**Powered hip-assist exoskeleton, worn at the waist and thighs**

**Who needs it**
- Older people who tire when walking, and people who train with help or resistance.
- It pushes or pulls each thigh in step with the wearer's gait.

**Targets**
- Torque at each hip, left and right independent, both directions: 7 N m peak at up to 300°/s, and 2.6 N m lasting.
- Leg travel: 100° forward, 30° back, 30° sideways either way.
- Running time: 2 hours at a mean draw of 30 W. The battery comes off without tools.
- Switched off, the legs stay free to move.

**Limits**
- Complete mass: 1.8 kg.
- The rigid powered part at the waist is at most 340 mm wide, so that the arms swing past.
- That part stands at most 80 mm ahead of the belly, so that the wearer can sit at a table.

**Fit**
- Waists of 800 to 1,000 mm.
- Thighs up to 550 mm round, measured just above the knee.

**Environment and safety**
- Indoors and outdoors, with sweat and light rain; no immersion.
- Surfaces against the wearer stay below 43 °C on a 25 °C day at the lasting torque.
- ISO 13482 (personal care robots) applies. We want an off switch that does not rely on software, and mechanical limits to the driven travel.

**Volume and maker**
- 2,000 a year.
- The maker is a small builder of powered wearables. Dedicated tooling has to make sense at this volume, and assembly is by hand at benches with ordinary tools.

# The design

**What 7 N m asks of a waist and a thigh**

The push on the thigh is torque over lever. With the cuff 309 mm below the drive axis, 7 N m gives 23 N. With the cuff drawn up to 164 mm, it gives 43 N. Both drives at peak in the same direction try to pitch the waist unit with 14 N m. The thigh load is mild, and the reaction at the waist is the harder one.

**Why the drives lie across the belly**

A drive beside each hip joint would turn on the wearer's own axis and need no change of strut length. But a round waist of 1,000 mm is already 318 mm across. Within 340 mm that leaves 11 mm a side, too little for a motor and gears. One shared motor could not help the legs independently.

So two drives lie end to end on one axis across the belly, in a single housing, with a hub at each end. The 80 mm limit ahead of the belly sets their diameter: the motor cases are 44 mm, and nose to pad comes to about 70 mm.

**A strut that must more than double in length**

The drive axis now lies ahead of the hip joint, so the distance from hub to cuff changes in every step. I take 370 mm standing, 400 with the leg behind, 300 with it ahead and 178 with the knee up.

A plain two-tube telescope with the cuff at its tip cannot do this. The tubes start 65 mm below the axis. To close to 178 mm, each may be about 112 mm long, and the strut then opens to less than 290.

I therefore use two slides. The inner tube comes out by 160 mm, and the cuff's carriage rides 145 mm up inside it, which gives 164 to 469 mm. A tension spring orders them: 0.7 N retracted, 6.4 N fully out. The telescope opens only once the carriage has reached the foot. The price is that, with the knee up, the strut's tip runs about 170 mm past the cuff. There it can jab a bystander or strike a step. The bare tip is hard and only 17 x 15 mm, so it wears a moulded rubber cap of 24 x 22 mm, 7 mm thick underneath.

At full reach the push is 15 N, 155 mm beyond the guide ring, or 2.3 N m. The slotted 17 x 15 x 0.9 mm inner tube then sees roughly 15 MPa, which extruded 6063-T6, yielding at about 170 MPa, carries easily.

**42 to 1, and still free when off**

One planetary stage of 6.46 to 1 would need a motor of more than 1 N m, far beyond one 40 mm across. Two stages in one ring gear (sun 13, planets 29, ring 71 teeth) give 41.8 to 1. At 85% assumed efficiency the motor supplies 7 / (41.8 x 0.85) = 0.20 N m at peak and 0.073 lasting. The bought frameless motor is rated at 0.1 N m lasting. At 350°/s it turns at about 2,400 rpm. A worm would hold the leg when off, so it is ruled out, and there is no brake.

With the loss shared by both stages, each second-stage sun tooth carries 7 / (6.46 x 0.92) / 3 / 0.00325 = 121 N at module 0.5. Suns and planets are therefore hobbed and case-hardened.

Two 25 x 32 x 4 bearings, 20 mm apart, carry the hub. The strut's plane lies 10 mm outside the outer one, so a 43 N push loads that bearing with 64 N, against a dynamic rating of 1.1 kN. Forcing the side hinge against its stop is worse: 20 N at the cuff, fully out, tilts the hub with about 9.5 N m. At 10 mm apart that would put 950 N on each bearing, which is about their static limit and leaves no margin; at 20 mm it is 475 N. The outer bearing sits inside the hub's drum, so the wider spacing doesn't push the hubs outward. That still allows only about 40 N at the cuff, and the force of a sideways stumble, which may ask for more, is still to be measured.

**Stops and the side hinge**

A lug on the bearing cap meets ribs in the hub at 38° back and 128° forward, past the controlled range of 35° and 110°. At 7 N m the contact bears about 25 MPa.

Below each hub a fork and tongue let the leg swing 35° out or in. The hip torque crosses this joint as bending, at most 7 x 423 / 469 = 6.3 N m. The 8.9 mm tongue, weakened by its pin hole, sees about 32 MPa, so the strut head is milled from 7075-T6.

**Taking the torque back to the belly**

A C-shaped cradle, extruded in 6061-T6, grips both motor cases. Its four posts are screwed to the belly wall 48 mm apart in height, so 14 N m puts 146 N on each screw. The wall is 3.5 mm thick there. Washers spread the load, and metal sleeves take the screws' preload, which plastic would let creep away.

The wings wrap the waist, and a belt with a polypropylene stiffener runs on round the back. When both thighs are lifted, the belt holds the housing from 43 mm above its lower edge, so it must pull with 14 / 0.043 = 326 N; that wearers and seams bear this is still to be shown. When both are pushed back, the housing's top presses into the belly, and the belt pulls only about 17 mm below that edge, too short a lever for 14 N m. A second strap, from the loops under the wings round the seat, must hold the lower edge, some 60 mm below the top one. Falling perhaps 30° toward the seat, it has a lever of about 50 mm and pulls with 14 / 0.05 = 280 N. A leg that swings back passes right beside those loops, so the strap's way past the struts, its buckle and its comfort have to be worked out and tried.

**Shapes that suit 2,000 a year**

- The shell is moulded in PC-ABS with a core from each end, so its section opens toward the wings. Separate wing panels close it.
- The hubs, 4,000 a year, are die-cast in A380. Only seats, cap mouth and the holes for pin, screws and dowels are machined.
- Motor cases, shields and gear housings are turned, since concentric seats matter and their shapes are round.
- Both strut tubes are extruded. The heads are identical left and right, fitted half a turn apart.
- Belt and cuff layers are die-cut flat and curved over a form.

**Battery, heat and one cable**

Two hours at 30 W is 60 Wh. A 3.3 Ah cell holds 11.9 Wh, so five fall just short and six give 71 Wh at 21.6 V. They stand upright in two rows in a pack on the back, which partly balances the drives. The pack lifts out of two spring hooks.

One 5 mm cable runs through a channel in the belt's foam, behind a 10 A fuse. No wire crosses a moving joint: each driver board sits on its motor, and the hip-angle sensor reads a ring magnet through the gear housing.

Each winding loses about 4.5 W at the lasting torque. There is no fan. Air enters through slots in the floor, which also drain it, and leaves behind the body cover and through the hub caps. Each driver lowers its current once the winding passes 70 °C. The power key works a latch that disables both bridges and opens their supply without the processors.

**Putting it together, and getting back in**

Each drive is built as a unit and screwed into the cradle, which slides into the shell from one end. Keys and main board follow, then wing panels, bearing caps and hubs. The finished legs hang on one hinge pin each. The belt is clamped to the wings, then the body cover and its pad close the housing, and the battery goes in last. Four screws open that cover for service, and the cable unplugs beneath it, so with the wing screws out the belt comes off whole.

**Check against the brief**

- Torque: met by calculation at the drives, 7 N m up to 350°/s and 2.6 N m lasting, the latter only if the winding then stays below 70 °C, which the heat test must show. Missed at the waist with both thighs pushed back at peak, as long as the belt alone holds it. Gear efficiency is to be tested.
- Travel: met at the hubs, 110° forward, 35° back, 35° sideways either way; the thigh turns about another axis, so its own angles are to be tried on wearers; the full inward swing needs the thigh lifted clear of the other leg.
- Running time: met by calculation, 71 / 30 = 2.4 hours with new cells, and 2 until they have lost 16%. The battery comes off without tools.
- Free legs when off: no brake and a reversible gear; the drag is to be tested.
- Mass: missed. The 1.8 kg stands as the specification, but my estimate is 1.40 kg for housing, belt and battery plus 0.36 kg a leg, about 2.1 kg, to which the seat strap still adds. I see no cheap way to shed even 0.3 kg: may it weigh more?
- Width: met, about 300 mm. Depth ahead of the belly: met for the housing, about 70 mm; when the wearer sits, the hub arms and struts reach further forward, along the thighs, and whether they pass under a table is to be tried.
- Fit: laid out for waists of 710 to 1,130 mm and thighs up to 610 mm; to be tried on wearers.
- Temperature: to be tested. I estimate 43 to 51 °C at the chassis; an air gap, cover and foam lie between it and the wearer.
- Sweat and rain: to be tested. The housing is vented and drained, not sealed, and I claim no IP rating.
- Off switch: met, its latch needs no processor. Mechanical limits: met, at 38° back and 128° forward; the blow of a drive that reaches them at speed is still to be worked out. ISO 13482: to be tested, and its risk assessment isn't shown yet.
- Volume: the processes are usual for 2,000 a year, but that the many moulds pay isn't shown until they are quoted. Assembly: by hand, with a guide sleeve for the rotors and a puller for the return springs besides ordinary tools.

The weak spots are the mass, the strut's tip beyond a raised knee, the small margin of the hub bearings when the side hinge is forced, and the belt's hold against 14 N m, which needs an early test.

The model that follows doesn't have the seat strap yet. The strap must be in it and tried on wearers, the hub bearings shown to bear the measured force of a sideways stumble, and the capped tip's blow measured and, if it can hurt, the cap made softer, before you release it.

design.py (build123d, millimetres) builds the pieces and their assembly, and ends with product, the parts list, where each made piece names the folder of its shop programs. Its other words: bodies: what moves as one, the first standing still; joins: how the copies of a body hold; joints: a tree, each at 0 in the pose drawn; stops: copies that meet at the end of a range; couples: gears, screws, belts and cables; springs: their two ends; cables: drawn only; order: each copy with the way it comes from, and how far; show: about six seconds of the product at work; stands: false if it is held, hung or bolted down; yearly: how many are made in a year; spec: the ratings, loads, sizes and flows of such a product; drives: what moves each axis; tools: tool points with their payload; tolerances: datums, sizes and fits that matter, by piece. Part 1 of 4:

FILE: design.py
"""Front-mounted hip-assist exoskeleton: two geared hip drives in one belly housing, telescopic struts, thigh cuffs, belt and battery."""

import functools
import math

from build123d import *


# Skeleton. x runs to the wearer's back, y to the wearer's right; heights count from the hip axis.
HIP_Z = 348.7
STRUT_Y = 117.5
HINGE_DROP = 46
CUFF_DROP = 309
BALL_X = 24.5
HIP_FORWARD, HIP_BACK = 110, 35
SWING_OUT, SWING_IN = 35, 35  # further than a walking or crossed thigh goes
STROKE, RISE = 160, 145  # the inner tube's way out as the leg swings back, the cuff's way up as it lifts
SWIVEL = 20

# Shell. Its side view is stretched round four circles (x, z, radius): nose, shoulder, wing tip, heel.
WALL = 1.9
DRAFT = 0.6
WAIST_CIRCLES = [(0, 1, 30.5), (59, 23, 23.5), (51.5, 18, 31.5), (9.5, 3.2, 33)]
WING_CIRCLES = [(0, 0, 31.5), (59, 35, 23), (51.5, 22.5, 32.5), (9, 2, 34)]
FLARE_FROM, FLARE_TO = 10, 110
RIM_Y, NOSE_BEVEL, NOSE_BEVEL_FROM = 80, 0.9, 66
SIDE = [(-40, 77), (-20, 79), (0, 81), (10, 83), (18, 87), (26, 95.5), (46, 119), (60, 133), (84, 149), (110, 162)]  # the wing from above (x, y)
BELLY_X, BELLY_FLAT = 30, 42
BELLY_BEND, BELLY_LAND, BELLY_TIP = (-36, 110), 16, (-24, 60)
BELLY_WALL_T, BELLY_BLEND = 3.5, 60  # its middle carries the drives' torque to roof and floor, and thins out along this radius
EDGE_R, RIM_R = 2.5, 0.8
WINDOW = (66, 44)  # service opening in the belly wall
CHASSIS_SCREW_Y, CHASSIS_SCREWS_Z = 39, (-18, 30)  # far apart, since they carry the drives' torque into the shell
COVER_SCREW_Y, COVER_SCREWS_Z, COVER_BOSS = 47, (-10.5, 18), (4.8, 3)
CABLE_WINDOW, CABLE_WINDOW_AT = (40, 16.5), (-48.5, 3)  # beside the service opening, for the battery cable and its plug
AIR_SLOT, INLETS_X, INLETS_Y = (18, 2.5), 9, (4, 12, 20, 28, 58)  # the floor is whole under the chassis screws
OUTLETS_Y, OUTLETS_Z = 62, (16, 21, 26)  # in the belly wall; the cover's wings turn their air upward
CLAMP_Z, CLAMP_PITCH = 19, 28
CABLE_D, CABLE_Z = 5, (-2.8, 28)  # the battery cable, and its height in the belt at the wing and at the back
CORES_D = (1.7, 1)  # two of 0.75 mm2, and two of 0.14 mm2 in their gaps: 3.4 across, in a jacket of 0.8
CABLE_BEND, INLET_SET = 3 * CABLE_D, 5  # the lens's wall is set back at the cable, to give it that radius
CABLE_STOP = (6.6, 1.9, 8.4, 1.3)  # neck and flanges, across and long
LOOP_FROM, LOOP_TO, LOOP_T = (17, 79), (48, 108.5), 4.6
LOOP_OUTLINE = [(14, -26), (17, -43), (30, -41), (47, -34), (49, -13)]
LOOP_WINDOW = [(21, -30.6), (21.5, -38), (29, -37), (42.5, -31), (42.5, -20.6)]

# Control strip, in a frame on top of its plinth
PLINTH_AT, PLINTH_TILT, PLINTH_DEPTH = (-9.6, 0, 31.5), 10.5, 43  # its top runs out into the roof
PLINTH_FRONT, PLINTH_HALF, PLINTH_SLOPE = 9.6, 59.5, 34  # the land before the strip is narrower, so that the plinth can be cored
STRIP = (14.6, 115, 1.2)
STRIP_CORNER = 5.5
STRIP_RIM = (1, 0.6)  # under its edge, bonded all round to the shell's ledge: wide, high
STRIP_GATE = (3.5, 0.4)  # the dimple in the keypad under the strip's gate: across, deep
KEY_POCKET, KEY_DEPTH = (10.6, 111), 5.2  # its mouth, inside the ledge
KEYS_Y, KEY_D = (-50.5, -33.5, 33.5, 50.5), 8.4
LAMPS_Y, LAMP_D = (-42, -25, 25, 42), 2.2
KEY_BOARD, KEY_BOARD_X = (9.8, 109.6, 0.8), -0.6
KEYPAD, KEY_WEB = (12.4, 112.8, 0.8), (10.4, 0.4)  # drawn free: the strip squeezes its edge by a quarter
SWITCH_H, KEY_PLAY = 1.9, 0.25  # KMR6, sealed

# Wing panel
PANEL_T, PANEL_GAP = 1.8, 0.15
WING_RISE = 25
DISH_END, DISH_OFF, DISH_R, GROOVE_R = 60, -2.3, 24, 20
GROOVE_DEPTH, CUSHION = 1.3, 2.2
COLLAR = [(28.8, 79), (27.6, 86), (25.4, 94), (24.5, 100)]  # radius, y
COLLAR_BLEND = 2.5

# Drive, along its axis from the middle of the housing
CASE_D, CASE_BORE, NOSE_D, WAIST_D = 44, 40, 42, 39.4
DRIVER_Z, DRIVER_T = 25.1, 1.6
SHIELD_Z = (26.7, 30.5, 31.5, 37.5)  # board seat, web, flange, spigot's end
ROTOR_BEARING, REAR_BEARING_Z, FRONT_BEARING_Z = (10, 19, 5), 32.3, 55  # 6800
STATOR_Z, STACK, STATOR_BORE, END_TURN, AIR_GAP, ROTOR_BORE = 42.2, 8, 25.5, 3.6, 0.4, 17
SHAFT_Z, SHAFT_CORE = (29.5, 61.4), (5.5, 22)
MAGNET = (6, 2.5)
RING_Z = (61.2, 78.7)
MODULE, SUN_TEETH, PLANET_TEETH, SHIFT, BACKLASH = 0.5, 13, 29, 0.3, 0.04
RING_TEETH = SUN_TEETH + 2 * PLANET_TEETH
ORBIT = MODULE * (SUN_TEETH + PLANET_TEETH) / 2
STAGE = 1 + RING_TEETH / SUN_TEETH
PLANET_W, SUN_W, SUN_SHANK, PLANET_PIN = 6, 6.2, (5, 4), (4, 10)
PLANETS_Z = (61.6, 72.3)
CARRIER_Z, CARRIER_T, CARRIER_D = 67.8, 4, 29
WASHER = (10.4, 33, 0.3)
OUTPUT_Z = (78.5, 84, 116)  # pin face, flange, end
OUTPUT_BEARING, OUTPUT_BEARINGS_Z, RING_MAGNET_L = (25, 32, 4), (85.5, 105.5), 6  # 6705; the outer one lies inside the hub's drum
NOSE_Z, CAP_T = 110.1, 2.2
HOUSING_Z, WAIST_Z = 55, (80, 102.5)
SLIM_D, SLIM_Z = 42.6, (61.5, 67, 72.6)  # the gear housing is thinner where the ring gear backs it: a groove, and from the last height on
CASE_POCKET = (14.2, (-16, 16), 6, 3.2)  # in the motor case's front wall: radius, angles in each quarter, diameter, depth
CASE_SCREWS, CASE_SCREW_Z = (45, 135, 225, 315), 58.1
SHIELD_SCREWS, CRADLE_SCREWS, SHIELD_SCREW_Z = (0, 130, 230), (80, 180, 280), 34.5
DRIVER_SCREWS, DRIVER_SCREW_R = (30, 155, 300), 19.3
LEAD_HOLE = (14.2, (45, 105, 155, 205, 255, 315), 5.5)  # radius, angles, diameter; four for air, two for leads
CAP_SCREWS, CAP_SCREW_R, CAP_SINK = (45, 135, 225, 315), 18.5, 5.9
AIR_HOLE, AIR_GROOVE = (19, (-19.5, -6.5, 6.5, 19.5), 2.5), (35.2, 86)  # radius, angles in each quarter, diameter; across, from
SENSOR_X, SENSOR_Z, SENSOR_BOARD, SENSOR_SCREW = 17.7, 88.5, (16, 19, 1), (-5.5, 7)
HUB_BOLT_R, HUB_DOWEL = 9, (2.5, 8)
STOP_LUG, STOP_RIB = (12, 3.2), (11, 6.4, 3.2)  # the bearing cap's lug: wide, high; the hub's ribs: long, wide, high
STOP_AT = (-38, 128)  # hip angles at which they meet, past the controller's range
HUB_WINDOW = (50, 130)

# Cradle and main board
CRADLE_HALF, CRADLE_T, CRADLE_WAIST = 45, 1.5, (8, 23, 5)  # the waist: from x, to each side, corner
LEDGE_X, LEDGE_Z = 22.6, (15.5, 21.5)
POST_X, POST_Y, POST_ARM = 28.05, 33, (4.8, 34)  # the upper posts' arm: thick, top
HAUNCH = (72, 24)  # over the upper ledge: from this angle, to this height
LIMITER = (3.2, 5, 3.5)  # sleeves in the belly wall, which take the chassis screws' preload
MAIN_BOARD, MAIN_SCREW = (64, 41, 1.6), (28.5, 18)
COVER, COVER_Z, COVER_T, COVER_DEPTH, COVER_GAP = (150, 61), 6, 1.5, 4, 0.15  # it follows the belly's curve, that far off it
KERB, COVER_FEET = (103, 60), [(k * 71, z) for k in (-1, 1) for z in (-14, 31.5)]  # what it stands on
BELLY_PAD, CHASSIS_WASHER = (149, 59, 3), (3.2, 9, 0.8)  # the pad lies level with the belt's lining
SPEAKER_AT, SPEAKER_D, SPEAKER_SEAT = (0, 0), 20, 0.2
MAIN_PLUGS = {"battery": (-26.75, 3), "left drive": (-11, -12), "right drive": (11, -12), "left sensor": (-26.5, -11.3), "right sensor": (27.2, 9), "keys": (0, 16), "speaker": (27.2, -8)}
XH_HIGH, SH_HIGH = 9.8, 6.3  # JST sockets with their plugs in; the tall XH stand on the board's back, between the drives
XT30, XT30_PINS = (10.5, 15, 5.2), (-4.7, 0.3, 4, 6)  # the battery's lying socket, XT30 2+2, and its pins along the board's edge
SUPPLY_PADS, PHASE_PADS, THERMISTOR_PADS = (0, -14.3), (15, (240, 255, 270)), (15, (310, 320))  # on the driver board; radius, angles
SENSOR_PLUG, KEY_PLUG, LIGHT_PADS, LIGHT_PINS = (-3.5, 0), (-1.5, 0), (-7, 18), (-4.5, -1.2, 1.8, 4.2)

# Hub, about the drive's axis, with its arm toward -y
HUB_Z, HUB_R = (100.5, 127.5), 24.8
WEB_Z = (116, 119.2)
ARM_W, ARM_T, ARM_FLAT = 25, 20, 19
FORK_R, FORK_SLOT, FORK_ROOF = 13, 9.1, 13.4
FORK_LIP, LIP_LAND, LIP_DRAFT = 7.5, 2.7, 3  # the flat under the fork's lip, which ends the outward swing: over the pin, long, slope
LIP_BACK = (5, 9.6)  # the lip's upright back, which ends the inward swing: outward of the pin, and its foot over the pin
LUG, SPUR_R, ROOT_R = (5, -1.6), 13, 1.55  # the tongue's lug: wide, its underside; the reach of its spur; their roots
CAP_R, CAP_DEPTH, CAP_WALL = 21.8, 8, 1.5
BEAD, CAP_LUG = 0.3, 6
TRIM_R = (15, 18.3)
VENTS = [(2, 4, 0, 1.3), (5.4, 8, 22.5, 1.7), (9.3, 8, 0, 2.2), (12.4, 8, 22.5, 2.8), (13.2, 8, 0, 1.3)]  # circle, count, first angle, diameter
PIN_D, PIN_HEAD, KNOB_D = 5, (8.4, 2), 7
BUSH = (5, 7, 5)

# Strut
TONGUE_W = 8.9
HEAD_Z, PLUG_L = -65.5, 14
BOND_GAP = 0.13  # round a plug in a tube as extruded
TUBE_WALL, TUBE_END, TUBE_RIB = 1, -320, (12.2, 3)
HEAD_PIN, HEAD_PIN_WAY, HEAD_PIN_Z, BUMPER = (3, 6), 3.1, -72.5, (18, 17, 3)
SLOT_W, SLOT_TOP, INNER_SLOT_W = 7.4, RISE - CUFF_DROP + 6, 6.6
INNER, INNER_R, INNER_WALL, INNER_Z = (17, 15), 3, 0.9, (-82.5, -321.5)
RING_L, STOP_RING_L, PEG, GLIDE_PLAY = 12, 5, (4, 0.7), 0.25
CARRIAGE_Z, CARRIAGE_PLAY = (-4.5, 20), 0.2  # from the ball stud
FOOT_BUFFER, BUFFER_GIVE = (14, 12, 3), 1.5  # under the carriage, and how far the slot lets it be squeezed
SPRING_PIN, SPRING_PINS_Z = (2.5, 15), (-68, -141.5)  # in the strut's head and in the inner tube
SPRING_WIRE, SPRING_D, SPRING_COILS, SPRING_FREE = 0.7, 11.5, 47, 51  # 0.7 N retracted, 1.6 times the slider's weight; 4 N in a stride, 6.4 N fully out
GUIDE_Z = TUBE_END + RING_L / 2
SLIDE_RINGS_Z = (INNER_Z[0] - 1 - RING_L / 2, GUIDE_Z + RING_L + STOP_RING_L + STROKE)
COLLAR_T, COLLAR_Z = 1.4, (-321.5, -311)
TIP_Z = -340
TIP_CAP, TIP_CAP_Z = (24, 22), (-327, -347)  # it stays clear of the strut's collar
EYELET_Z, EYELET_SCREWS_Z, EYELET_T = -138, (-145.5, -150.5), 1.9
STRIPE, STRIPE_Z = (3.2, 203, 0.2), -196
BALL_D, BALL_PLAY, STUD_D = 10, 0.12, 6

# Cuff, about the strut's axis at the height of the ball
PLATE_R, PLATE_X, PLATE_T = 76, 32, 3
PLATE, PLATE_CORNER = (92, 65), 22
DOME = [(8.5, 20), (13, 22.3), (17.5, 26.5), (21, 32), (22.5, 37)]  # radius, x
DOME_BLEND, DOME_SEAM = 1.5, (18.4, 0.5, 28.6)  # the seam round its foot: radius, width, x of its floor
ARROW, PLATE_EDGE = (6, 23.5, 28.5, 0.4), 1.2  # sunk over the dome, it shows which way is up: wide, from, to, deep
SOCKET_SCREW, SOCKET_X, SOCKET_T = 11, 29.6, 1.8
STRAP_SLOT = (39.8, 4.4, 27)
SLEEVE_FROM, SLEEVE_TO, SLEEVE_OPEN, SEAM = 22.8, 49.8, (40, 30), 1.5
BAND, BAND_T, BAND_CORNER, BAND_SKEW = (291, 70), 4, 12, 1.8
BINDING, TAPE_T = 5.5, 0.5
CUFF_WEB, BELT_WEB, WEB_T, BAR_D = 25, 38, 1, 3
BUCKLE = (8, 37, 45, 53, 30)  # for 25 mm webbing, from its first bar: body from and to, second bar, end; height
BUCKLE_Z = 41  # of the belt's buckle
FASTENER_T, FASTENER_ARC = 1.5, (10, 64)  # hook and loop tape, and its angles on the band's first bend
CUFF_TAIL = 110  # spare strap behind the band, which lets the cuff out to a thigh of 610

# Belt layers, from the wearer's side outward
LINING_T, FOAM_T, STIFFENER_T, COVER_CLOTH_T = 0.5, 5, 0.5, 0.5
SIDE_PAD_T = 4
CLAMP, BRACKET_TAB, BRACKET_SCREW = (10, 38, 1.5), 8, 4
CLAMP_T, CLAMP_PAD_T, WEAR_PATCH = 2, 4, (40, 42, 1.5)
INSERT, CLINCH = (4, 4), (4.2, 0.9, 6.3, 1.5)  # M3: across and long; shank and body

# Battery, about its own upright axis, the belt toward -x
CELL, CELL_PITCH, CELL_ROWS, CELL_Z = (18.4, 65), 18.8, 16.3, 8.7
PACK, PACK_CORNER, PACK_WALL = (37.2, 68.6), 10.6, 1.2
HOLDER_WALL, HOLDER_PLAY = 1.6, 0.2
BATTERY_Z = (-19, -6.5, -4.9, 29, 66, 77.5)  # foot, lens, pack's foot, cup's rim, top of the front wall, top
HOLDER_BARS_Z, HOLDER_BAR, BAR_EYE = (11.5, 45), (54, 9, 4.5), (22, 4)  # the hollow in each end of a bar: from the middle, across
SEAM_X, CASE_TOP, PACK_LEAD = -9, 75.3, 1.2
GATE_AT, GATE_RELIEF = (-5, 0), (4, 0.5)  # the case's gate, and the dimple in the holder's floor under it
FOOT_RIBS = (6, 1.6, 1.9, 0.7, 0.35)  # count, first, pitch; the grooves' width and depth
HOOK, HOOK_AT, BARB, BARB_RISE = (6, 2), (-10.5, 14), 0.9, 0.63
CHARGE_AT, CHARGE_CAP_D = (7.5, -28.2), 11
TETHER, PULL_TAB, NAIL_ROOM = (9.5, 3.6), 1.6, 2.4  # the cap's strap to its stud: long, wide
HOLDER_BOARD_X, PLUG, PLUG_PITCH = 4, (5.2, 15, 8), 4.5
HOLDER_BOARD, HOLDER_BOARD_Z, HOLDER_SCREW_Y = (20, 58, 1.6), -15.5, 25

LOW = (Align.CENTER, Align.CENTER, Align.MIN)
TAP_DRILL = {2: 1.6, 2.5: 2.05, 3: 2.5, 4: 3.3}
CLEAR = {2: 2.4, 2.5: 2.9, 3: 3.4, 4: 4.5}
TAPS = {"main board": (4.5, 6), "chassis": (8, 9.5), "hub": (8, 10), "cap": (5.5, 6.5), "case": (5, 6.5), "cradle": (5.3, 6.8), "shield": (4.2, 5.5), "driver": (3.1, 3.8), "knob": (7, 9)}  # depths of thread and core hole
PRESSED = -0.02  # a dowel's hole, against its size
SUNK_HEAD = {2: 4.48, 2.5: 5.6, 3: 6.72}  # ISO 10642


def sin(degrees):
    return math.sin(math.radians(degrees))


def cos(degrees):
    return math.cos(math.radians(degrees))


def tan(degrees):
    return math.tan(math.radians(degrees))


def polar(radius, angle):
    return radius * cos(angle), radius * sin(angle)


def ease(t):
    t = min(max(t, 0), 1)
    return t * t * (3 - 2 * t)


def radial(angle, radius, z):
    """A plane on a round wall, looking outward."""
    return Plane((*polar(radius, angle), z), x_dir=(0, 0, 1), z_dir=(cos(angle), sin(angle), 0))


def turned(points):
    """A solid of revolution about z from its half section (radius, z)."""
    with BuildPart() as solid:
        with BuildSketch(Plane.XZ):
            Polygon(*points, align=None)
        revolve(axis=Axis.Z)
    return solid.part


def ring(bore, outside, z0, z1, edge=0.0):
    """A plain ring with its outer edges broken."""
    r, R = bore / 2, outside / 2
    return turned([(r, z0), (R - edge, z0), (R, z0 + edge), (R, z1 - edge), (R - edge, z1), (r, z1)] if edge else [(r, z0), (R, z0), (R, z1), (r, z1)])


def peg(d, z0, z1, draft=1.0):
    """A round boss or core, d across at z0, which narrows toward z1."""
    return turned([(0, z0), (d / 2, z0), (d / 2 - abs(z1 - z0) * tan(draft), z1), (0, z1)])


def drilled(d, depth, sink=0.0):
    """What a drill takes out below z = 0, with its point and a countersink."""
    mouth = [(sink / 2, 1), (sink / 2, 0), (d / 2, (d - sink) / 2)] if sink else [(d / 2, 1)]
    return turned([(0, 1), *mouth, (d / 2, -depth), (0, -depth - 0.3 * d)])


def tapped(d, thread, depth):
    """A tapped hole below z = 0: the thread at its major diameter, then the core hole."""
    core = TAP_DRILL[d] / 2
    return turned([(0, 1), (d / 2, 1), (d / 2, -thread), (core, -thread), (core, -depth), (0, -depth - 0.6 * core)])


def rounded_polygon(corners):
    """A face through corners (x, y, radius)."""
    with BuildSketch() as sketch:
        Polygon(*[c[:2] for c in corners], align=None)
        for x, y, radius in corners:
            if radius:
                fillet(sketch.vertices().sort_by_distance((x, y, 0))[0], radius)
    return sketch.sketch.face()


def drafted(size, corner, z0, z1, draft=1.0, grow=0.0):
    """A block with round corners, of that size (and grow more all round) at z0, which narrows toward z1."""
    with BuildPart() as block:
        for z, more in ((z0, grow), (z1, grow - abs(z1 - z0) * tan(draft))):
            with BuildSketch(Plane.XY.offset(z)):
                RectangleRounded(size[0] + 2 * more, size[1] + 2 * more, corner + more)
        loft(ruled=True)
    return block.part


class Track:
    """A line seen from above, of straights (length) and arcs (angle, radius), that a wall or a strap follows. Left is positive."""

    def __init__(self, start, heading, steps):
        self.legs, self.length = [], 0
        x, y = start
        for step in steps:
            angle, radius = step if isinstance(step, tuple) else (0, 0)
            length = abs(math.radians(angle)) * radius if angle else step
            self.legs.append((self.length, length, x, y, heading, angle))
            self.length += length
            x, y, heading = self.at(self.length)

    @classmethod
    def round(cls, circles):
        """The taut line from a point to a point round circles (x, y, radius); a positive radius turns left."""
        runs = []
        for a, b in zip(circles, circles[1:]):
            far = math.dist(a[:2], b[:2])
            lean = math.asin((b[2] - a[2]) / far)
            runs.append((math.degrees(math.atan2(b[1] - a[1], b[0] - a[0]) - lean), far * math.cos(lean)))
        steps = [runs[0][1]]
        for (_, _, r), before, (heading, length) in zip(circles[1:], runs, runs[1:]):
            steps += [((heading - before[0]) % math.copysign(360, r), abs(r)), length]
        return cls(circles[0][:2], runs[0][0], steps)

    def circle(self, leg, left=0.0, way=1):
        """That arc as (x, y, radius), at an offset; way -1 runs it backward."""
        begin, length, *_, angle = self.legs[leg]
        radius = length / math.radians(angle)
        return *self.at(begin, radius)[:2], way * (radius - left)

    def stretch(self, s0, s1):
        """A part of one arc, as a track of its own."""
        x, y, heading = self.at(s0)
        turn = self.at(s1)[2] - heading
        return Track((x, y), heading, [(turn, (s1 - s0) / abs(math.radians(turn)))])

    def point(self, s, left=0.0, radius=0.0):
        return *self.at(s, left)[:2], radius

    def at(self, s, left=0.0):
        begin, length, x, y, heading, angle = next((leg for leg in self.legs if s <= leg[0] + leg[1]), self.legs[-1])
        turn = angle * (s - begin) / length
        chord = 2 * length / math.radians(angle) * sin(turn / 2) if angle else s - begin
        x, y, heading = x + chord * cos(heading + turn / 2), y + chord * sin(heading + turn / 2), heading + turn
        return x - left * sin(heading), y + left * cos(heading), heading

    def plane(self, s, left, z, look=1):
        """A plane on the wall, x upright, looking to the left (1) or the right (-1)."""
        x, y, heading = self.at(s, left)
        return Plane((x, y, z), x_dir=(0, 0, 1), z_dir=(-look * sin(heading), look * cos(heading), 0))

    def edges(self, left):
        spots = [[self.at(begin + length * t, left)[:2] for t in (0, 0.5, 1)] for begin, length, *_ in self.legs]
        return [Edge.make_three_point_arc(*p) if leg[5] else Edge.make_line(p[0], p[2]) for leg, p in zip(self.legs, spots)]

    def wall(self, a, b, z0, z1):
        """The wall between the offsets a and b."""
        ends = [Edge.make_line(self.at(s, a)[:2], self.at(s, b)[:2]) for s in (0, self.length)]
        return Solid.extrude(Pos(0, 0, z0) * Face(Wire(self.edges(a) + self.edges(b) + ends)), (0, 0, z1 - z0))

    def wrap(self, flat, a, b):
        """A flat pattern (length along the track, height) laid on the wall between the offsets a and b."""
        box = flat.bounding_box()

        def knife(wire):
            faces = []
            for edge in wire.edges():
                turn = sum(abs(self.at((edge @ (k / 20)).X)[2] - self.at((edge @ ((k + 1) / 20)).X)[2]) for k in range(20))
                count = int(max(8, edge.length / 6, turn / 2.5))
                spots = [edge @ (k / count) for k in range(count + 1)]
                sides = [Edge.make_spline([(*self.at(p.X, left)[:2], p.Y) for p in spots], parameters=list(range(count + 1))) for left in (a - 0.15, b + 0.15)]
                faces.append(Face.make_surface_from_curves(*sides))
            return Shell(faces)

        cloth = min(self.wall(a, b, box.min.Y - 5, box.max.Y + 5).split(knife(flat.outer_wire()), Keep.ALL), key=lambda s: s.bounding_box(optimal=False).size.Z)
        for hole in flat.inner_wires():
            cloth = max(cloth.split(knife(hole), Keep.ALL), key=lambda s: s.volume)
        return cloth


def grown(flat, by):
    return Face(flat.outer_wire().offset_2d(by))


def sewn(track, flat, a, b):
    """A panel of cloth, foam or film, cut flat and curved to its track."""
    with BuildPart() as panel:
        add(track.wrap(flat, a, b))
    return panel.part


def bound(track, flat, a, b):
    """The tape that is folded over the edge of a padded panel."""
    with BuildPart() as tape:
        add(track.wrap(grown(flat, TAPE_T), a - TAPE_T, b + TAPE_T))
        add(track.wrap(grown(flat, -BINDING), a - 2, b + 2), mode=Mode.SUBTRACT)
        add(track.wrap(grown(flat, 0.01), a, b), mode=Mode.SUBTRACT)
    return tape.part


def strap(track, width):
    with BuildPart() as webbing:
        add(track.wall(-WEB_T / 2, WEB_T / 2, -width / 2, width / 2))
    return webbing.part


# Housing

BELLY = Track((BELLY_X, 0), 90, [BELLY_FLAT, BELLY_BEND, BELLY_LAND, BELLY_TIP, 45])  # the right half
BELLY_PROUD = BELLY_WALL_T - WALL
_blend = math.degrees(math.acos(1 - BELLY_PROUD / (BELLY_BEND[1] - BELLY_BLEND)))
BELLY_SKIN = Track((BELLY_X + BELLY_PROUD, 0), 90, [BELLY_FLAT + (BELLY_BEND[1] - BELLY_BLEND) * sin(_blend), (-_blend, BELLY_BLEND), (BELLY_BEND[0] + _blend, BELLY_BEND[1]), BELLY_LAND, BELLY_TIP, 45])
ON_BELLY = Plane.YZ.offset(BELLY_X)
CHASSIS_HOLES = [(k * CHASSIS_SCREW_Y, z) for k in (-1, 1) for z in CHASSIS_SCREWS_Z]
COVER_HOLES = [(k * COVER_SCREW_Y, z) for k in (-1, 1) for z in COVER_SCREWS_Z]
CLAMP_S = BELLY.legs[2][0] + BELLY_LAND / 2
PLINTH = Plane(PLINTH_AT, x_dir=(cos(PLINTH_TILT), 0, sin(PLINTH_TILT)), z_dir=(-sin(PLINTH_TILT), 0, cos(PLINTH_TILT)))


def across(y):
    """The side view (x, z) at y."""
    return Plane.XZ.offset(-y)


def side_view(y, inset=0.0, skin=False):
    """The shell's section at y, inset from its skin. It opens toward the wings, so that the cores draw."""
    w = ease((abs(y) - FLARE_FROM) / (FLARE_TO - FLARE_FROM))
    grow = ((math.hypot(y, 15) if skin else abs(y)) - RIM_Y) * tan(DRAFT) - inset
    circles = [[a + (b - a) * w + grow * (k == 2) for k, (a, b) in enumerate(zip(*pair))] for pair in zip(WAIST_CIRCLES, WING_CIRCLES)]
    if skin:
        circles[0][2] -= NOSE_BEVEL * ease((abs(y) - NOSE_BEVEL_FROM) / 20) * 1.3
    circles = [circles[k] for k in (2, 1, 0, 3)]
    leave = [math.degrees(math.atan2(b[1] - a[1], b[0] - a[0]) - math.acos((a[2] - b[2]) / math.dist(a[:2], b[:2]))) for a, b in zip(circles, circles[1:] + circles[:1])]
    on = lambda c, angle: Vector(c[0], y, c[1]) + Vector(cos(angle), 0, sin(angle)) * c[2]
    points = []
    for k, (on_arc, on_line) in enumerate(((8, 2), (7, 11), (15, 2), (3, 8))):
        sweep, a, b = (leave[k] - leave[k - 1]) % 360, on(circles[k], leave[k]), on(circles[(k + 1) % 4], leave[k])
        points += [on(circles[k], leave[k - 1] + sweep * i / on_arc) for i in range(on_arc)] + [a + (b - a) * (i / on_line) for i in range(on_line)]
    return Wire([Edge.make_spline(points, periodic=True, parameters=list(range(len(points) + 1)))])


@functools.cache
def barrel(inset):
    """The room behind the skin, on the right of the middle."""
    return Solid.make_loft([side_view(y, inset) for y in range(0, 171, 17)])


def side_edge(hand=1, inward=0.0):
    return Edge.make_spline([(x, hand * (y - inward)) for x, y in SIDE])


def outboard(inward=0.0):
    """All that lies beyond the right wing's outer face."""
    edge = side_edge(1, inward)
    a, b = edge @ 0, edge @ 1
    rim = Wire([edge, *Wire.make_polygon([b, (200, b.Y), (200, 260), (-120, 260), (-120, a.Y), a], close=False).edges()])
    return Solid.extrude(Pos(0, 0, -120) * Face(rim), (0, 0, 240))


def behind_belly(into=0.0, draft=0.0, line=BELLY):
    """All that lies behind the belly wall, and that far into it."""
    edges = line.edges(into)
    end, foot = edges[-1] @ 1, edges[0] @ 1
    edges[0] = Edge.make_line((foot.X - BELLY_FLAT * tan(draft), 0), foot)
    half = edges + list(Wire.make_polygon([end, (220, end.Y), (220, 0)], close=False).edges())
    rim = Wire(half + [e.mirror(Plane.XZ) for e in half])
    return Solid.extrude(Pos(0, 0, -120) * Face(rim), (0, 0, 240)).clean()


def room(inset=WALL):
    return barrel(inset).cut(behind_belly(inset, DRAFT))


def loop_window():
    with BuildPart() as window:
        for y, more in ((LOOP_FROM[1] - 8, 0), (LOOP_TO[1] + 70, 1)):
            with BuildSketch(across(y)):
                add(grown(rounded_polygon([(x, z, 1.5) for x, z in LOOP_WINDOW]), more + 0.01))
        loft(ruled=True)
    return window.part


def strap_loop():
    """The loop under the right wing, for a crotch or shoulder strap."""
    way = (Vector(*LOOP_TO) - Vector(*LOOP_FROM)).normalized()
    with BuildPart() as loop:
        with BuildSketch(Plane(Vector(*LOOP_FROM) - way * 20, x_dir=(way.Y, -way.X, 0), z_dir=-way)):
            top, foot = LOOP_T / 2 + 35 * tan(1), LOOP_T / 2 - 10 * tan(1)
            Polygon((-foot, -45), (foot, -45), (top, 0), (-top, 0), align=None)
        extrude(amount=-90)
        with BuildSketch(across(0)):
            add(rounded_polygon([(x, z, r) for (x, z), r in zip(LOOP_OUTLINE, (0, 2.5, 20, 3, 0))]))
        extrude(amount=-200, mode=Mode.INTERSECT)
        add(loop_window(), mode=Mode.SUBTRACT)
    return loop.part


def plinth():
    with BuildPart() as block:
        for z in (0, -12):
            more = -z * tan(PLINTH_SLOPE)
            with BuildSketch(PLINTH.offset(z)), Locations((PLINTH_DEPTH / 2 - PLINTH_FRONT, 0)):
                RectangleRounded(PLINTH_DEPTH + 2 * more, 2 * (PLINTH_HALF + more * 0.6), 4 + more * 0.6)
        loft(ruled=True)
        fillet(block.faces().sort_by(Axis(PLINTH.origin, PLINTH.z_dir))[-1].edges(), 2)
    return block.part


def key_tub():
    """The wall round the key board's pocket, thickest in the middle."""
    with BuildPart() as tub:
        for y in (-1, 0, 1):
            more = 1.3 + (KEY_POCKET[1] / 2 * tan(DRAFT) if y == 0 else 0)
            with BuildSketch(Plane(PLINTH.from_local_coords((0, y * (STRIP[1] / 2 + 1.6), 0)), x_dir=PLINTH.x_dir, z_dir=(0, -1, 0))):
                Polygon((-14, 3), (-14, -KEY_DEPTH - more), (KEY_POCKET[0] / 2 + more, -KEY_DEPTH - more), (KEY_POCKET[0] / 2 + more + 2, 3), align=None)
        loft(ruled=True)
    return tub.part


def key_pocket():
    """The strip's seat, with a ledge all round, and the key board's pocket, which leans so that it draws upward."""
    ledge = STRIP[2] + STRIP_RIM[1]
    with BuildPart() as pocket:
        for z in (0, -KEY_DEPTH):
            more = 2 * (z + ledge) * tan(1)
            with BuildSketch(PLINTH.offset(z)), Locations(((z + ledge) * tan(PLINTH_TILT), 0)):
                RectangleRounded(KEY_POCKET[0] + more, KEY_POCKET[1] + more, 3.5)
        loft(ruled=True)
        for z in (4, -ledge):
            lean = (z + ledge) * tan(PLINTH_TILT + 1)
            with BuildSketch(PLINTH.offset(z)), Locations((lean / 2, 0)):
                RectangleRounded(STRIP[0] + 0.2 + lean, STRIP[1] + 0.2 + lean / 4, STRIP_CORNER + 0.1)
        loft(ruled=True)
        with Locations(PLINTH.from_local_coords((KEY_BOARD_X, 0, -KEY_DEPTH))):
            add(drafted((9.4, 17), 1, 1.5, -4, 2))  # for the key board's plug
    return pocket.part


def belly_openings():
    """The service window with the cable's way, the holes for the chassis screws' sleeves, and the air outlets."""
    with BuildPart() as openings:
        with Locations(ON_BELLY):
            add(drafted(WINDOW, 3, BELLY_PROUD + 0.5, -WALL - 1, 3, 0.2))
            with Locations(CABLE_WINDOW_AT):
                add(drafted(CABLE_WINDOW, 5, 4, -WALL - 1, 3, 0.3))
            with Locations(CHASSIS_HOLES):
                add(peg(LIMITER[1] + 0.04, BELLY_PROUD + 0.5, -WALL - 1, 0.6))
            with Locations([(k * OUTLETS_Y, z) for k in (-1, 1) for z in OUTLETS_Z]):
                add(drafted(AIR_SLOT, 1, 5, -WALL - 0.5, 1.5, 0.1))
    return openings.part


def air_inlets():
    """Slots in the floor, which drain it too."""
    with BuildPart() as slots:
        with Locations([(INLETS_X, k * y) for k in (-1, 1) for y in INLETS_Y]):
            add(drafted(AIR_SLOT, 1, -35, -22, 1.5, 0.2))
    return slots.part


def clamp_seats(hand):
    """Where the belt's screws pass the wing, looking out of the belly wall."""
    x, y, heading = BELLY.at(CLAMP_S)
    return [Plane((x, hand * y, CLAMP_Z + k * CLAMP_PITCH / 2), x_dir=(0, 0, 1), z_dir=(sin(heading), -hand * cos(heading), 0)) for k in (-1, 1)]


@functools.cache
def shell_moulding():
    with BuildPart() as shell:
        add(Solid.make_loft([side_view(y, skin=True) for y in range(-165, 166, 11)]))
        add([outboard(), outboard().mirror(Plane.XZ)], mode=Mode.SUBTRACT)
        fillet([e for f in shell.faces().filter_by(GeomType.EXTRUSION) for e in f.edges()], RIM_R)
        add(behind_belly(line=BELLY_SKIN), mode=Mode.SUBTRACT)
        skin = shell.faces().sort_by(SortBy.AREA)[-1]
        fillet([e for f in shell.faces() if f.geom_type in (GeomType.PLANE, GeomType.CYLINDER) for e in f.edges() if e in skin.edges()], EDGE_R)
        add(plinth().cut(behind_belly(WALL + 1)))
        add([strap_loop(), strap_loop().mirror(Plane.XZ)])
        add(room().fuse(room().mirror(Plane.XZ)).cut(key_tub()), mode=Mode.SUBTRACT)
        add(key_pocket(), mode=Mode.SUBTRACT)
        add([belly_openings(), air_inlets()], mode=Mode.SUBTRACT)
        with Locations(ON_BELLY), Locations(COVER_HOLES):
            add(peg(COVER_BOSS[0], -0.5, COVER_BOSS[1]))
            add(peg(1.75, COVER_BOSS[1], -WALL - 0.5, 0.5), mode=Mode.SUBTRACT)
    return shell.part


def make_shell():
    with BuildPart() as shell:
        add(shell_moulding())
        with Locations(*clamp_seats(1), *clamp_seats(-1)):
            Cylinder(CLEAR[3] / 2, 2 * WALL + 1, mode=Mode.SUBTRACT)
    return shell.part


PANEL_ROWS = [2.4 * k - 38 for k in range(43)]


def panel_line(z, depth):
    """The right panel's face at height z, or a line that deep under it: a border, a groove and a cushion."""
    edge, points = side_edge(), []
    for k in range(41):
        p, slope = edge @ (0.03 + k * 0.022), edge % (0.03 + k * 0.022)
        u, v = p.X * cos(WING_RISE) + z * sin(WING_RISE), z * cos(WING_RISE) - p.X * sin(WING_RISE)
        r = math.hypot(max(u - DISH_END, 0), v - DISH_OFF)
        groove = GROOVE_DEPTH * ease((DISH_R - r) / (DISH_R - GROOVE_R)) * ease((u - 30) / 35)
        cushion = (CUSHION + GROOVE_DEPTH) * max(1 - (r / GROOVE_R) ** 2, 0) ** 1.2 * ease((u - 20) / 30)
        points.append((p.X, p.Y + (cushion - groove - depth) / slope.X, z))
    return Edge.make_spline(points, parameters=list(range(41)))


def panel_skin():
    sections = []
    for z in PANEL_ROWS:
        face, back = panel_line(z, 0), panel_line(z, PANEL_T)
        sections.append(Wire([face, Edge.make_line(face @ 1, back @ 1), back, Edge.make_line(back @ 0, face @ 0)]))
    return Solid.make_loft(sections)


def before_panel(depth):
    """All that lies outside the right panel, and that deep into it."""
    lines = [panel_line(z, depth) for z in PANEL_ROWS]
    return Solid.make_loft([Wire([line, *Wire.make_polygon([line @ 1, line @ 1 + (0, 90), line @ 0 + (0, 160), line @ 0], close=False).edges()]) for line in lines])


def collar_body(inset, lip):
    """The collar round the drive, or the room in it, about y."""
    (r0, y0), (r1, y1) = COLLAR[0], COLLAR[-1]
    with BuildPart() as collar:
        with BuildSketch():
            with BuildLine():
                Spline([(r - inset, min(y, y1 - lip)) for r, y in COLLAR])
                Polyline((r1 - inset, y1 - lip), (0, y1 - lip), (0, y0 - 8), (r0 - inset + 0.2, y0 - 8), (r0 - inset, y0))
            make_face()
        revolve(axis=Axis.Y)
    return collar.part


BRACKET_ANGLE = BELLY.at(CLAMP_S)[2]
BRACKET_LINE = Track((CLAMP[0] / 2 - 1, 0), 0, [2.5, (BRACKET_ANGLE, 2 * CLAMP[2]), 8.5])  # along its face toward the belly wall
BRACKET_HOLE = Plane((0, *BRACKET_LINE.at(BRACKET_LINE.length - BRACKET_SCREW)[:2]), x_dir=(1, 0, 0), z_dir=(0, sin(BRACKET_ANGLE), -cos(BRACKET_ANGLE)))


def bracket_seat(hand):
    """Inside the wing, on the belly wall."""
    x, y, _ = BELLY.at(CLAMP_S, WALL)
    return Plane((x, hand * y, CLAMP_Z), x_dir=(0, 0, -hand), z_dir=(-sin(BRACKET_ANGLE), hand * cos(BRACKET_ANGLE), 0)).location


def make_wing_bracket():
    """Carries the nuts for the belt's screws, and holds the panel by its tab."""
    with BuildPart() as bracket:
        extrude(clamp_outline(CLINCH[0]), amount=CLAMP[2])
        with Locations(Plane.YZ):
            add(BRACKET_LINE.wall(0, CLAMP[2], -BRACKET_TAB / 2, BRACKET_TAB / 2))
        with Locations(BRACKET_HOLE):
            Cylinder(CLEAR[2] / 2, 5, mode=Mode.SUBTRACT)
    return bracket.part


def panel_post():
    with BuildPart() as post:
        with Locations(bracket_seat(1) * BRACKET_HOLE.offset(-CLAMP[2]).location):
            add(peg(5.4, -15, 0))
            add(peg(1.75, 0, -7, 0.5), mode=Mode.SUBTRACT)
        add(before_panel(PANEL_T / 2), mode=Mode.SUBTRACT)
    return post.part


@functools.cache
def make_right_panel():
    with BuildPart() as panel:
        add(panel_skin())
        add(collar_body(0, 0) & outboard(PANEL_T / 2))
        fillet(panel.faces().filter_by(GeomType.REVOLUTION)[0].edges().filter_by(GeomType.BSPLINE).sort_by(SortBy.LENGTH)[-2:], COLLAR_BLEND)
        add(barrel(WALL + PANEL_GAP), mode=Mode.INTERSECT)
        add(panel_post())
        add(collar_body(PANEL_T, PANEL_T), mode=Mode.SUBTRACT)
        with Locations(across(COLLAR[-1][1])):
            Cylinder(NOSE_D / 2 + 0.1, 8, mode=Mode.SUBTRACT)
    return panel.part


def make_left_panel():
    with BuildPart() as panel:
        add(make_right_panel())
        mirror(about=Plane.XZ, mode=Mode.REPLACE)
    return panel.part


COVER_INLET = Plane((BELLY_X + COVER_DEPTH - CABLE_STOP[2] / 2, (COVER_T - KERB[0]) / 2, CABLE_WINDOW_AT[1] - 1.5), x_dir=(0, 0, -1), z_dir=(0, 1, 0))
PAD_ARC = 22  # degrees of the belly's bend, past the pad's ends
_x, _y, _heading = BELLY.at(BELLY_FLAT + math.radians(PAD_ARC) * BELLY_BEND[1], -COVER_DEPTH - COVER_T)
_bend = (-PAD_ARC, BELLY_BEND[1] - COVER_DEPTH - COVER_T)
COVER_LINE = Track((_x, -_y), 180 - _heading, [_bend, 2 * BELLY_FLAT, _bend])  # the cover's outer face, from left to right


def stop_notch(reach):
    """The notch that takes a cable stop's neck, about z and open toward +y."""
    r = CABLE_STOP[0] / 2 + 0.05
    with BuildPart() as notch:
        with BuildSketch():
            add(rounded_polygon([(-r - 0.4, 7, 0), (0.14 - r, -r, r - 0.1), (r - 0.14, -r, r - 0.1), (r + 0.4, 7, 0)]))
        extrude(amount=reach, both=True)
    return notch.part


def cable_gap():
    """Where the battery cable dives under the cover's left end."""
    return ON_BELLY * Pos(-COVER[0] / 2, CABLE_Z[0] + 1.5) * drafted((26, CABLE_D + 3), 3.5, 16, 0, 3)


def make_body_cover():
    """Follows the belly wall from belt to belt. Its kerb shuts in the service window, its wings shield the air outlets, and a fork holds the cable's stop."""
    seat, face = COVER_BOSS[1], COVER_DEPTH + COVER_T
    with BuildPart() as cover:
        with Locations(ON_BELLY), Locations((0, COVER_Z)):
            add(drafted(COVER, 7, COVER_DEPTH - 0.5, 15, 2))
        add(behind_belly(-COVER_DEPTH), mode=Mode.INTERSECT)
        add(behind_belly(-face), mode=Mode.SUBTRACT)
        fillet([e for e in cover.edges() if behind_belly(-face).distance_to(e @ 0.5) < 0.01 and not (e.length > COVER[1] - 2 and abs((e % 0.5).Z) > 0.99)], 0.9)
        with BuildPart():
            with Locations(ON_BELLY):
                with Locations((0, COVER_Z)):
                    add(drafted(KERB, 4, face - 0.5, 0, 2))
                    add(drafted(KERB, 4, 0, face, 2, 0.2 - COVER_T), mode=Mode.SUBTRACT)
                with Locations(COVER_FEET):
                    add(peg(2.4, face + 3.4, 0, 2))
            add(behind_belly(-COVER_GAP, line=BELLY_SKIN), mode=Mode.INTERSECT)
        with Locations(ON_BELLY):
            with Locations((COVER_INLET.origin.Y, COVER_INLET.origin.Z)):
                add(drafted((COVER_T + 0.2, CABLE_STOP[0] + 6), 0.4, face - 0.5, COVER_DEPTH - CABLE_STOP[2] - 1))
            with Locations(SPEAKER_AT):  # the speaker faces into the housing, and is heard through the floor's slots and the hub caps
                add(peg(SPEAKER_D - 0.4, COVER_DEPTH + 0.1, SPEAKER_SEAT))
                add(peg(SPEAKER_D - 3.2, SPEAKER_SEAT - 0.1, COVER_DEPTH), mode=Mode.SUBTRACT)
            with Locations(COVER_HOLES):
                add(peg(7.6, face - 0.5, seat, 3))
                add([peg(5, face + 0.5, seat + COVER_T, 3), peg(2.7, face, 0, 0)], mode=Mode.SUBTRACT)
        add([COVER_INLET * stop_notch(2), cable_gap()], mode=Mode.SUBTRACT)
    return cover.part


def belly_pad_flat():
    """With holes for the cover's screws, and a notch for the battery cable."""
    with BuildSketch() as flat, Locations((COVER_LINE.length / 2, 0)):
        with Locations((0, COVER_Z)):
            RectangleRounded(*BELLY_PAD[:2], 6)
        with Locations(COVER_HOLES):
            Circle(2.5, mode=Mode.SUBTRACT)
        with Locations((-BELLY_PAD[0] / 2, CABLE_Z[0] + 1)):
            RectangleRounded(14, CABLE_D + 2, 3, mode=Mode.SUBTRACT)
    return flat.sketch.face()


def make_belly_pad():
    return sewn(COVER_LINE, belly_pad_flat(), -BELLY_PAD[2], 0)


def make_control_strip():
    with BuildPart() as strip:
        add(drafted(STRIP[:2], STRIP_CORNER, -STRIP[2] - STRIP_RIM[1], 0, 2))
        add(drafted(STRIP[:2], STRIP_CORNER, -STRIP[2] - STRIP_RIM[1], -STRIP[2], 2, -STRIP_RIM[0]), mode=Mode.SUBTRACT)
        with Locations([(0, y) for y in KEYS_Y]):
            Hole(KEY_D / 2 + 0.15)
        with Locations([(0, y) for y in LAMPS_Y]):
            Hole(LAMP_D / 2 + 0.05)
    return strip.part


KEY_BOARD_Z = -KEY_DEPTH + KEY_BOARD[2]

def make_keypad():
    """Translucent silicone, whose edge seals the pocket between strip and ledge: four keys on thin webs, four light guides, and feet that stand on the key board."""
    top = -STRIP[2]
    foot, web = top - KEYPAD[2], top - KEY_WEB[1]
    with BuildPart() as pad:
        add(drafted(KEYPAD[:2], STRIP_CORNER - (STRIP[0] - KEYPAD[0]) / 2, foot, top, 2))
        add(peg(STRIP_GATE[0], top + 0.1, top - STRIP_GATE[1], 20), mode=Mode.SUBTRACT)
        with Locations([(0, y) for y in KEYS_Y]):
            add(peg(KEY_WEB[0], foot - 0.1, web, 2), mode=Mode.SUBTRACT)
            add(turned([(0, web), (KEY_D / 2, web), (KEY_D / 2, 0.1), (KEY_D / 2 - 0.6, 0.5), (KEY_D / 4, 0.75), (0, 0.8)]))
            add(peg(2.4, web + 0.1, KEY_BOARD_Z + SWITCH_H + KEY_PLAY))
        with Locations([(0, y) for y in LAMPS_Y]):
            add(peg(LAMP_D, web, 0))
        with Locations([(KEY_BOARD_X + k * 3.7, y) for k in (-1, 1) for y in (*LAMPS_Y, 0)]):
            add(peg(2.2, foot + 0.1, KEY_BOARD_Z, 2))
    return pad.part


def bare_board(outline, t, holes=(), d=2.2):
    with BuildPart() as board:
        extrude(outline, amount=t)
        if holes:
            with Locations(holes):
                Hole(d / 2)
    return board.part


def plate(size, corner):
    with BuildSketch() as outline:
        RectangleRounded(size[0], size[1], corner)
    return outline.sketch.face()


def make_key_board():
    return bare_board(Pos(KEY_BOARD_X, 0) * plate(KEY_BOARD, 3.2), KEY_BOARD[2])


MAIN_HOLES = [(i * MAIN_SCREW[0], k * MAIN_SCREW[1]) for i in (-1, 1) for k in (-1, 1)]


def make_main_board():
    return bare_board(plate(MAIN_BOARD, 1.5), MAIN_BOARD[2], MAIN_HOLES)


def cradle_section():
    bore, arm_x = CASE_D / 2 + 0.05, POST_X - POST_ARM[0]
    with BuildSketch() as section:
        Circle(bore + CRADLE_T)
        Polygon((0, -LEDGE_Z[1]), (POST_X, -LEDGE_Z[1]), (POST_X, POST_ARM[1]), (arm_x, POST_ARM[1]), (arm_x, HAUNCH[1]), polar(bore + CRADLE_T - 0.02, HAUNCH[0]), align=None)
        Circle(bore, mode=Mode.SUBTRACT)
        Rectangle(40, 2 * LEDGE_Z[0], align=(Align.MIN, Align.CENTER), mode=Mode.SUBTRACT)
        necks, root = section.vertices().filter_by(lambda v: 5 < v.X < 15), section.vertices().sort_by_distance((arm_x, HAUNCH[1], 0))[0]
        fillet([*necks, root], 1.5)
        fillet(section.vertices().filter_by(lambda v: v.X > 15 and v.distance_to(root) > 3), 0.5)
    return section.sketch.face()


POST_HOLES = [Plane((POST_X, z, y), z_dir=(1, 0, 0)) for y, z in CHASSIS_HOLES]
CRADLE_HOLES = [radial(a, CASE_D / 2 + 0.05 + CRADLE_T, k * SHIELD_SCREW_Z) for a in CRADLE_SCREWS for k in (-1, 1)]


def make_cradle():
    """An extruded C along z that takes both motor cases. Its posts lie on the belly wall, close to roof and floor."""
    with BuildPart() as cradle:
        extrude(cradle_section(), amount=CRADLE_HALF, both=True)
        with Locations((LEDGE_X, 0, 0)):
            Box(20, 80, 2 * POST_Y, align=(Align.MIN, Align.CENTER, Align.CENTER), mode=Mode.SUBTRACT)
        with BuildSketch(Plane.XZ), Locations((CRADLE_WAIST[0] + 20, 0)):
            RectangleRounded(40, 2 * CRADLE_WAIST[1], CRADLE_WAIST[2])
        extrude(amount=30, both=True, mode=Mode.SUBTRACT)
        with Locations(CRADLE_HOLES):
            Cylinder(CLEAR[2.5] / 2, 6, mode=Mode.SUBTRACT)
        with Locations(Plane.YZ.offset(LEDGE_X)), GridLocations(2 * MAIN_SCREW[1], 2 * MAIN_SCREW[0], 2, 2):
            add(tapped(2, *TAPS["main board"]), mode=Mode.SUBTRACT)
        with Locations(POST_HOLES):
            add(tapped(3, *TAPS["chassis"]), mode=Mode.SUBTRACT)
    return cradle.part


# Hip drive, about z, outward

def gear_outline(teeth, shift, root, tip, thinner):
    """Involute teeth between two radii, the first tooth on +x."""
    pitch = MODULE * teeth / 2
    base = pitch * cos(20)
    involute = lambda r: math.degrees(math.tan(a := math.acos(min(base / r, 1))) - a)
    half = lambda r: math.degrees((MODULE * (math.pi / 2 + 2 * shift * tan(20)) - thinner) / 2 / pitch) + involute(pitch) - involute(r)
    start, edges = max(base, root), []
    for k in range(teeth):
        mid, step = 360 * k / teeth, 360 / teeth
        flanks = [[polar(r, mid + side * half(r)) for r in (start, (start + tip) / 2, tip)] for side in (-1, 1)]
        edges += [Edge.make_three_point_arc(*flank) for flank in flanks]
        edges.append(Edge.make_three_point_arc(flanks[0][2], polar(tip, mid), flanks[1][2]))
        edges.append(Edge.make_three_point_arc(polar(root, mid + half(start)), polar(root, mid + step / 2), polar(root, mid + step - half(start))))
        if start > root:
            edges += [Edge.make_line(polar(root, mid + side * half(start)), polar(start, mid + side * half(start))) for side in (-1, 1)]
    return Face(Wire(edges))


def wheel_outline(teeth, shift):
    return gear_outline(teeth, shift, MODULE * (teeth / 2 + shift - 1.25), MODULE * (teeth / 2 + shift + 1), BACKLASH)


RING_BORE = MODULE * RING_TEETH - 1.1


def ring_outline():
    return gear_outline(RING_TEETH, -SHIFT, RING_BORE / 2, MODULE * (RING_TEETH / 2 - SHIFT + 1.25), -BACKLASH)


SUN_FIT, PLANET_BORE = SUN_SHANK[0] + 0.025, PLANET_PIN[0] + 0.04  # pressed; running


def make_sun():
    d, length = SUN_FIT, SUN_SHANK[1]
    with BuildPart() as sun:
        extrude(wheel_outline(SUN_TEETH, SHIFT), amount=SUN_W, dir=(0, 0, 1))
        add(turned([(0, 0), (d / 2, 0), (d / 2, 0.4 - length), (d / 2 - 0.3, 0.1 - length), (0, 0.1 - length)]))
    return sun.part


def make_planet():
    with BuildPart() as planet:
        extrude(wheel_outline(PLANET_TEETH, -SHIFT), amount=PLANET_W, dir=(0, 0, 1))
        Hole(PLANET_BORE / 2)
    return planet.part


RING_SCREW_Z = CARRIER_Z + CARRIER_T / 2
RING_HOLES = [radial(a, CASE_D / 2, RING_SCREW_Z) for a in CASE_SCREWS]
RING_R, RING_FOOT = CASE_BORE / 2 - 0.025, RING_Z[0] + 0.2
RING_GEAR = [(RING_BORE / 2, RING_FOOT), (RING_R, RING_FOOT), (RING_R, RING_Z[1] - 0.6), (RING_R - 0.6, RING_Z[1]), (RING_BORE / 2, RING_Z[1])]


def make_ring_gear():
    with BuildPart() as gear:
        add(turned(RING_GEAR))
        extrude(ring_outline(), amount=100, dir=(0, 0, 1), mode=Mode.SUBTRACT)
        with Locations(RING_HOLES):
            Cylinder(2.5 / 2, 14, mode=Mode.SUBTRACT)  # M2.5
    return gear.part


PLANET_ANGLES = (0, 120, 240)
PLANET_SPOTS = [polar(ORBIT, a) for a in PLANET_ANGLES]
RELIEFS, RELIEF_D = [polar(8.5, a) for a in (60, 180, 300)], 8


def make_first_carrier():
    with BuildPart() as carrier:
        add(ring(SUN_SHANK[0], CARRIER_D, 0, CARRIER_T, 0.3))
        with Locations(PLANET_SPOTS):
            Hole((PLANET_PIN[0] + PRESSED) / 2)
        with Locations(RELIEFS):
            Hole(RELIEF_D / 2)
    return carrier.part


def make_thrust_washer():
    with BuildPart() as washer:
        add(ring(*WASHER[:2], 0, WASHER[2]))
    return washer.part


HUB_BOLTS = [polar(HUB_BOLT_R, 60 * k) for k in range(6)]
HUB_DOWELS = [polar(HUB_BOLT_R, a) for a in (90, 270)]
JOURNAL = (OUTPUT_BEARING[0] + 0.008) / 2  # k6
OUTPUT_CARRIER = [(0, OUTPUT_Z[0]), (CARRIER_D / 2 - 0.3, OUTPUT_Z[0]), (CARRIER_D / 2, OUTPUT_Z[0] + 0.3), (CARRIER_D / 2, OUTPUT_Z[1]), (JOURNAL + 1, OUTPUT_Z[1]), (JOURNAL + 1, OUTPUT_BEARINGS_Z[0]),
                  (JOURNAL, OUTPUT_BEARINGS_Z[0]), (JOURNAL, OUTPUT_Z[2] - 0.4), (JOURNAL - 0.4, OUTPUT_Z[2]), (0, OUTPUT_Z[2])]
OUTPUT_CORE, DOWEL_DEPTH, PIN_DEPTH, RELIEF_DEPTH = (12.5, 31), 6.2, 4.8, 4


def make_output_carrier():
    with BuildPart() as carrier:
        add(turned(OUTPUT_CARRIER))
        with Locations((0, 0, OUTPUT_Z[2])):
            add(drilled(*OUTPUT_CORE), mode=Mode.SUBTRACT)
            with Locations(HUB_BOLTS):
                add(tapped(3, *TAPS["hub"]), mode=Mode.SUBTRACT)
            with Locations(HUB_DOWELS):
                add(drilled(HUB_DOWEL[0] + PRESSED, DOWEL_DEPTH), mode=Mode.SUBTRACT)
        with Locations(Plane.XY.offset(OUTPUT_Z[0]).reverse()):
            with Locations(PLANET_SPOTS):
                add(drilled(PLANET_PIN[0] + PRESSED, PIN_DEPTH), mode=Mode.SUBTRACT)
            with Locations(RELIEFS):
                add(drilled(RELIEF_D, RELIEF_DEPTH), mode=Mode.SUBTRACT)
    return carrier.part


SEAT = (OUTPUT_BEARING[1] + 0.02) / 2  # room for retaining compound
HOUSING_STEP = [(CASE_D / 2, SLIM_Z[2]), (SLIM_D / 2, SLIM_Z[2] + 0.7), (SLIM_D / 2, WAIST_Z[0] - 0.3), (SLIM_D / 2 - 0.3, WAIST_Z[0])]
GEAR_HOUSING_OUTSIDE = [(CASE_D / 2 - 0.3, HOUSING_Z), (CASE_D / 2, HOUSING_Z + 0.3), (CASE_D / 2, SLIM_Z[0]), (SLIM_D / 2, SLIM_Z[0]), (SLIM_D / 2, SLIM_Z[1]), (CASE_D / 2, SLIM_Z[1]), *HOUSING_STEP, (WAIST_D / 2, WAIST_Z[0]),
                        (WAIST_D / 2, AIR_GROOVE[1]), (AIR_GROOVE[0] / 2, AIR_GROOVE[1]), (AIR_GROOVE[0] / 2, WAIST_Z[1]), (NOSE_D / 2, WAIST_Z[1]), (NOSE_D / 2, NOSE_Z - 0.5), (NOSE_D / 2 - 0.5, NOSE_Z)]
BEARING_BORE = [(SEAT + 0.4, NOSE_Z), (SEAT, NOSE_Z - 0.4), (SEAT, OUTPUT_BEARINGS_Z[0]), (SEAT - 1, OUTPUT_BEARINGS_Z[0])]
RING_SEAT = [(SEAT - 1, RING_Z[1]), (CASE_BORE / 2, RING_Z[1]), (CASE_BORE / 2, HOUSING_Z + 0.4), (CASE_BORE / 2 + 0.4, HOUSING_Z)]
CASE_HOLES = [radial(a, CASE_D / 2, CASE_SCREW_Z) for a in CASE_SCREWS]
CAP_HOLES = [polar(CAP_SCREW_R, a) for a in CAP_SCREWS]
# These holes, between the cap's screws, join the shell's inside to the hub cap's vents. The nose has none over the sensor board.
AIR_HOLES = [polar(AIR_HOLE[0], 90 * k + a - CAP_SCREWS[0]) for k in range(4) for a in AIR_HOLE[1]]
NOSE_AIR_HOLES = [polar(AIR_HOLE[0], 90 * k + a) for k in (1, 2, 3) for a in AIR_HOLE[1]]
SENSOR = Plane((SENSOR_X, 0, SENSOR_Z), x_dir=(0, 0, 1), z_dir=(1, 0, 0))
SENSOR_HOLES = [(SENSOR_SCREW[0], k * SENSOR_SCREW[1]) for k in (-1, 1)]
FLAT_L = SENSOR_BOARD[0] + 1


def make_gear_housing():
    with BuildPart() as housing:
        add(turned(GEAR_HOUSING_OUTSIDE + BEARING_BORE + RING_SEAT))
        with Locations(SENSOR):
            Box(FLAT_L, 40, 10, align=LOW, mode=Mode.SUBTRACT)
            with Locations(SENSOR_HOLES):
                Cylinder(1, 14, mode=Mode.SUBTRACT)
        with Locations(CASE_HOLES + RING_HOLES):
            Cylinder(CLEAR[2.5] / 2, 6, mode=Mode.SUBTRACT)
        with Locations((0, 0, NOSE_Z)):
            with Locations(CAP_HOLES):
                add(tapped(2.5, *TAPS["cap"]), mode=Mode.SUBTRACT)
            with Locations(NOSE_AIR_HOLES):
                add(drilled(AIR_HOLE[2], NOSE_Z - WAIST_Z[1] + 0.3), mode=Mode.SUBTRACT)
    return housing.part


CAP_FOOT = OUTPUT_BEARINGS_Z[1] + OUTPUT_BEARING[2] + 0.15
CAP_FACE, LUG_TOP = NOSE_Z + CAP_T, NOSE_Z + CAP_T + STOP_LUG[1]
SKIRT_R, SKIRT_Z = NOSE_D / 2 + 0.05, COLLAR[-1][1] + 0.1  # round the nose, down to the panel's collar
BEARING_CAP = [(SEAT - 1.2, CAP_FOOT), (SEAT - 0.03, CAP_FOOT), (SEAT - 0.03, NOSE_Z), (SKIRT_R, NOSE_Z), (SKIRT_R, SKIRT_Z), (CASE_D / 2, SKIRT_Z), (CASE_D / 2, LUG_TOP - 0.3), (CASE_D / 2 - 0.3, LUG_TOP), (SEAT - 1.2, LUG_TOP)]
CAP_MOUTHS = [(*polar(CAP_SCREW_R, a - CAP_SCREWS[0]), CAP_FACE if k else LUG_TOP) for k, a in enumerate(CAP_SCREWS)]  # the first is in the lug
LUG_ANGLE = 270 - sum(STOP_AT) / 2  # on the left drive
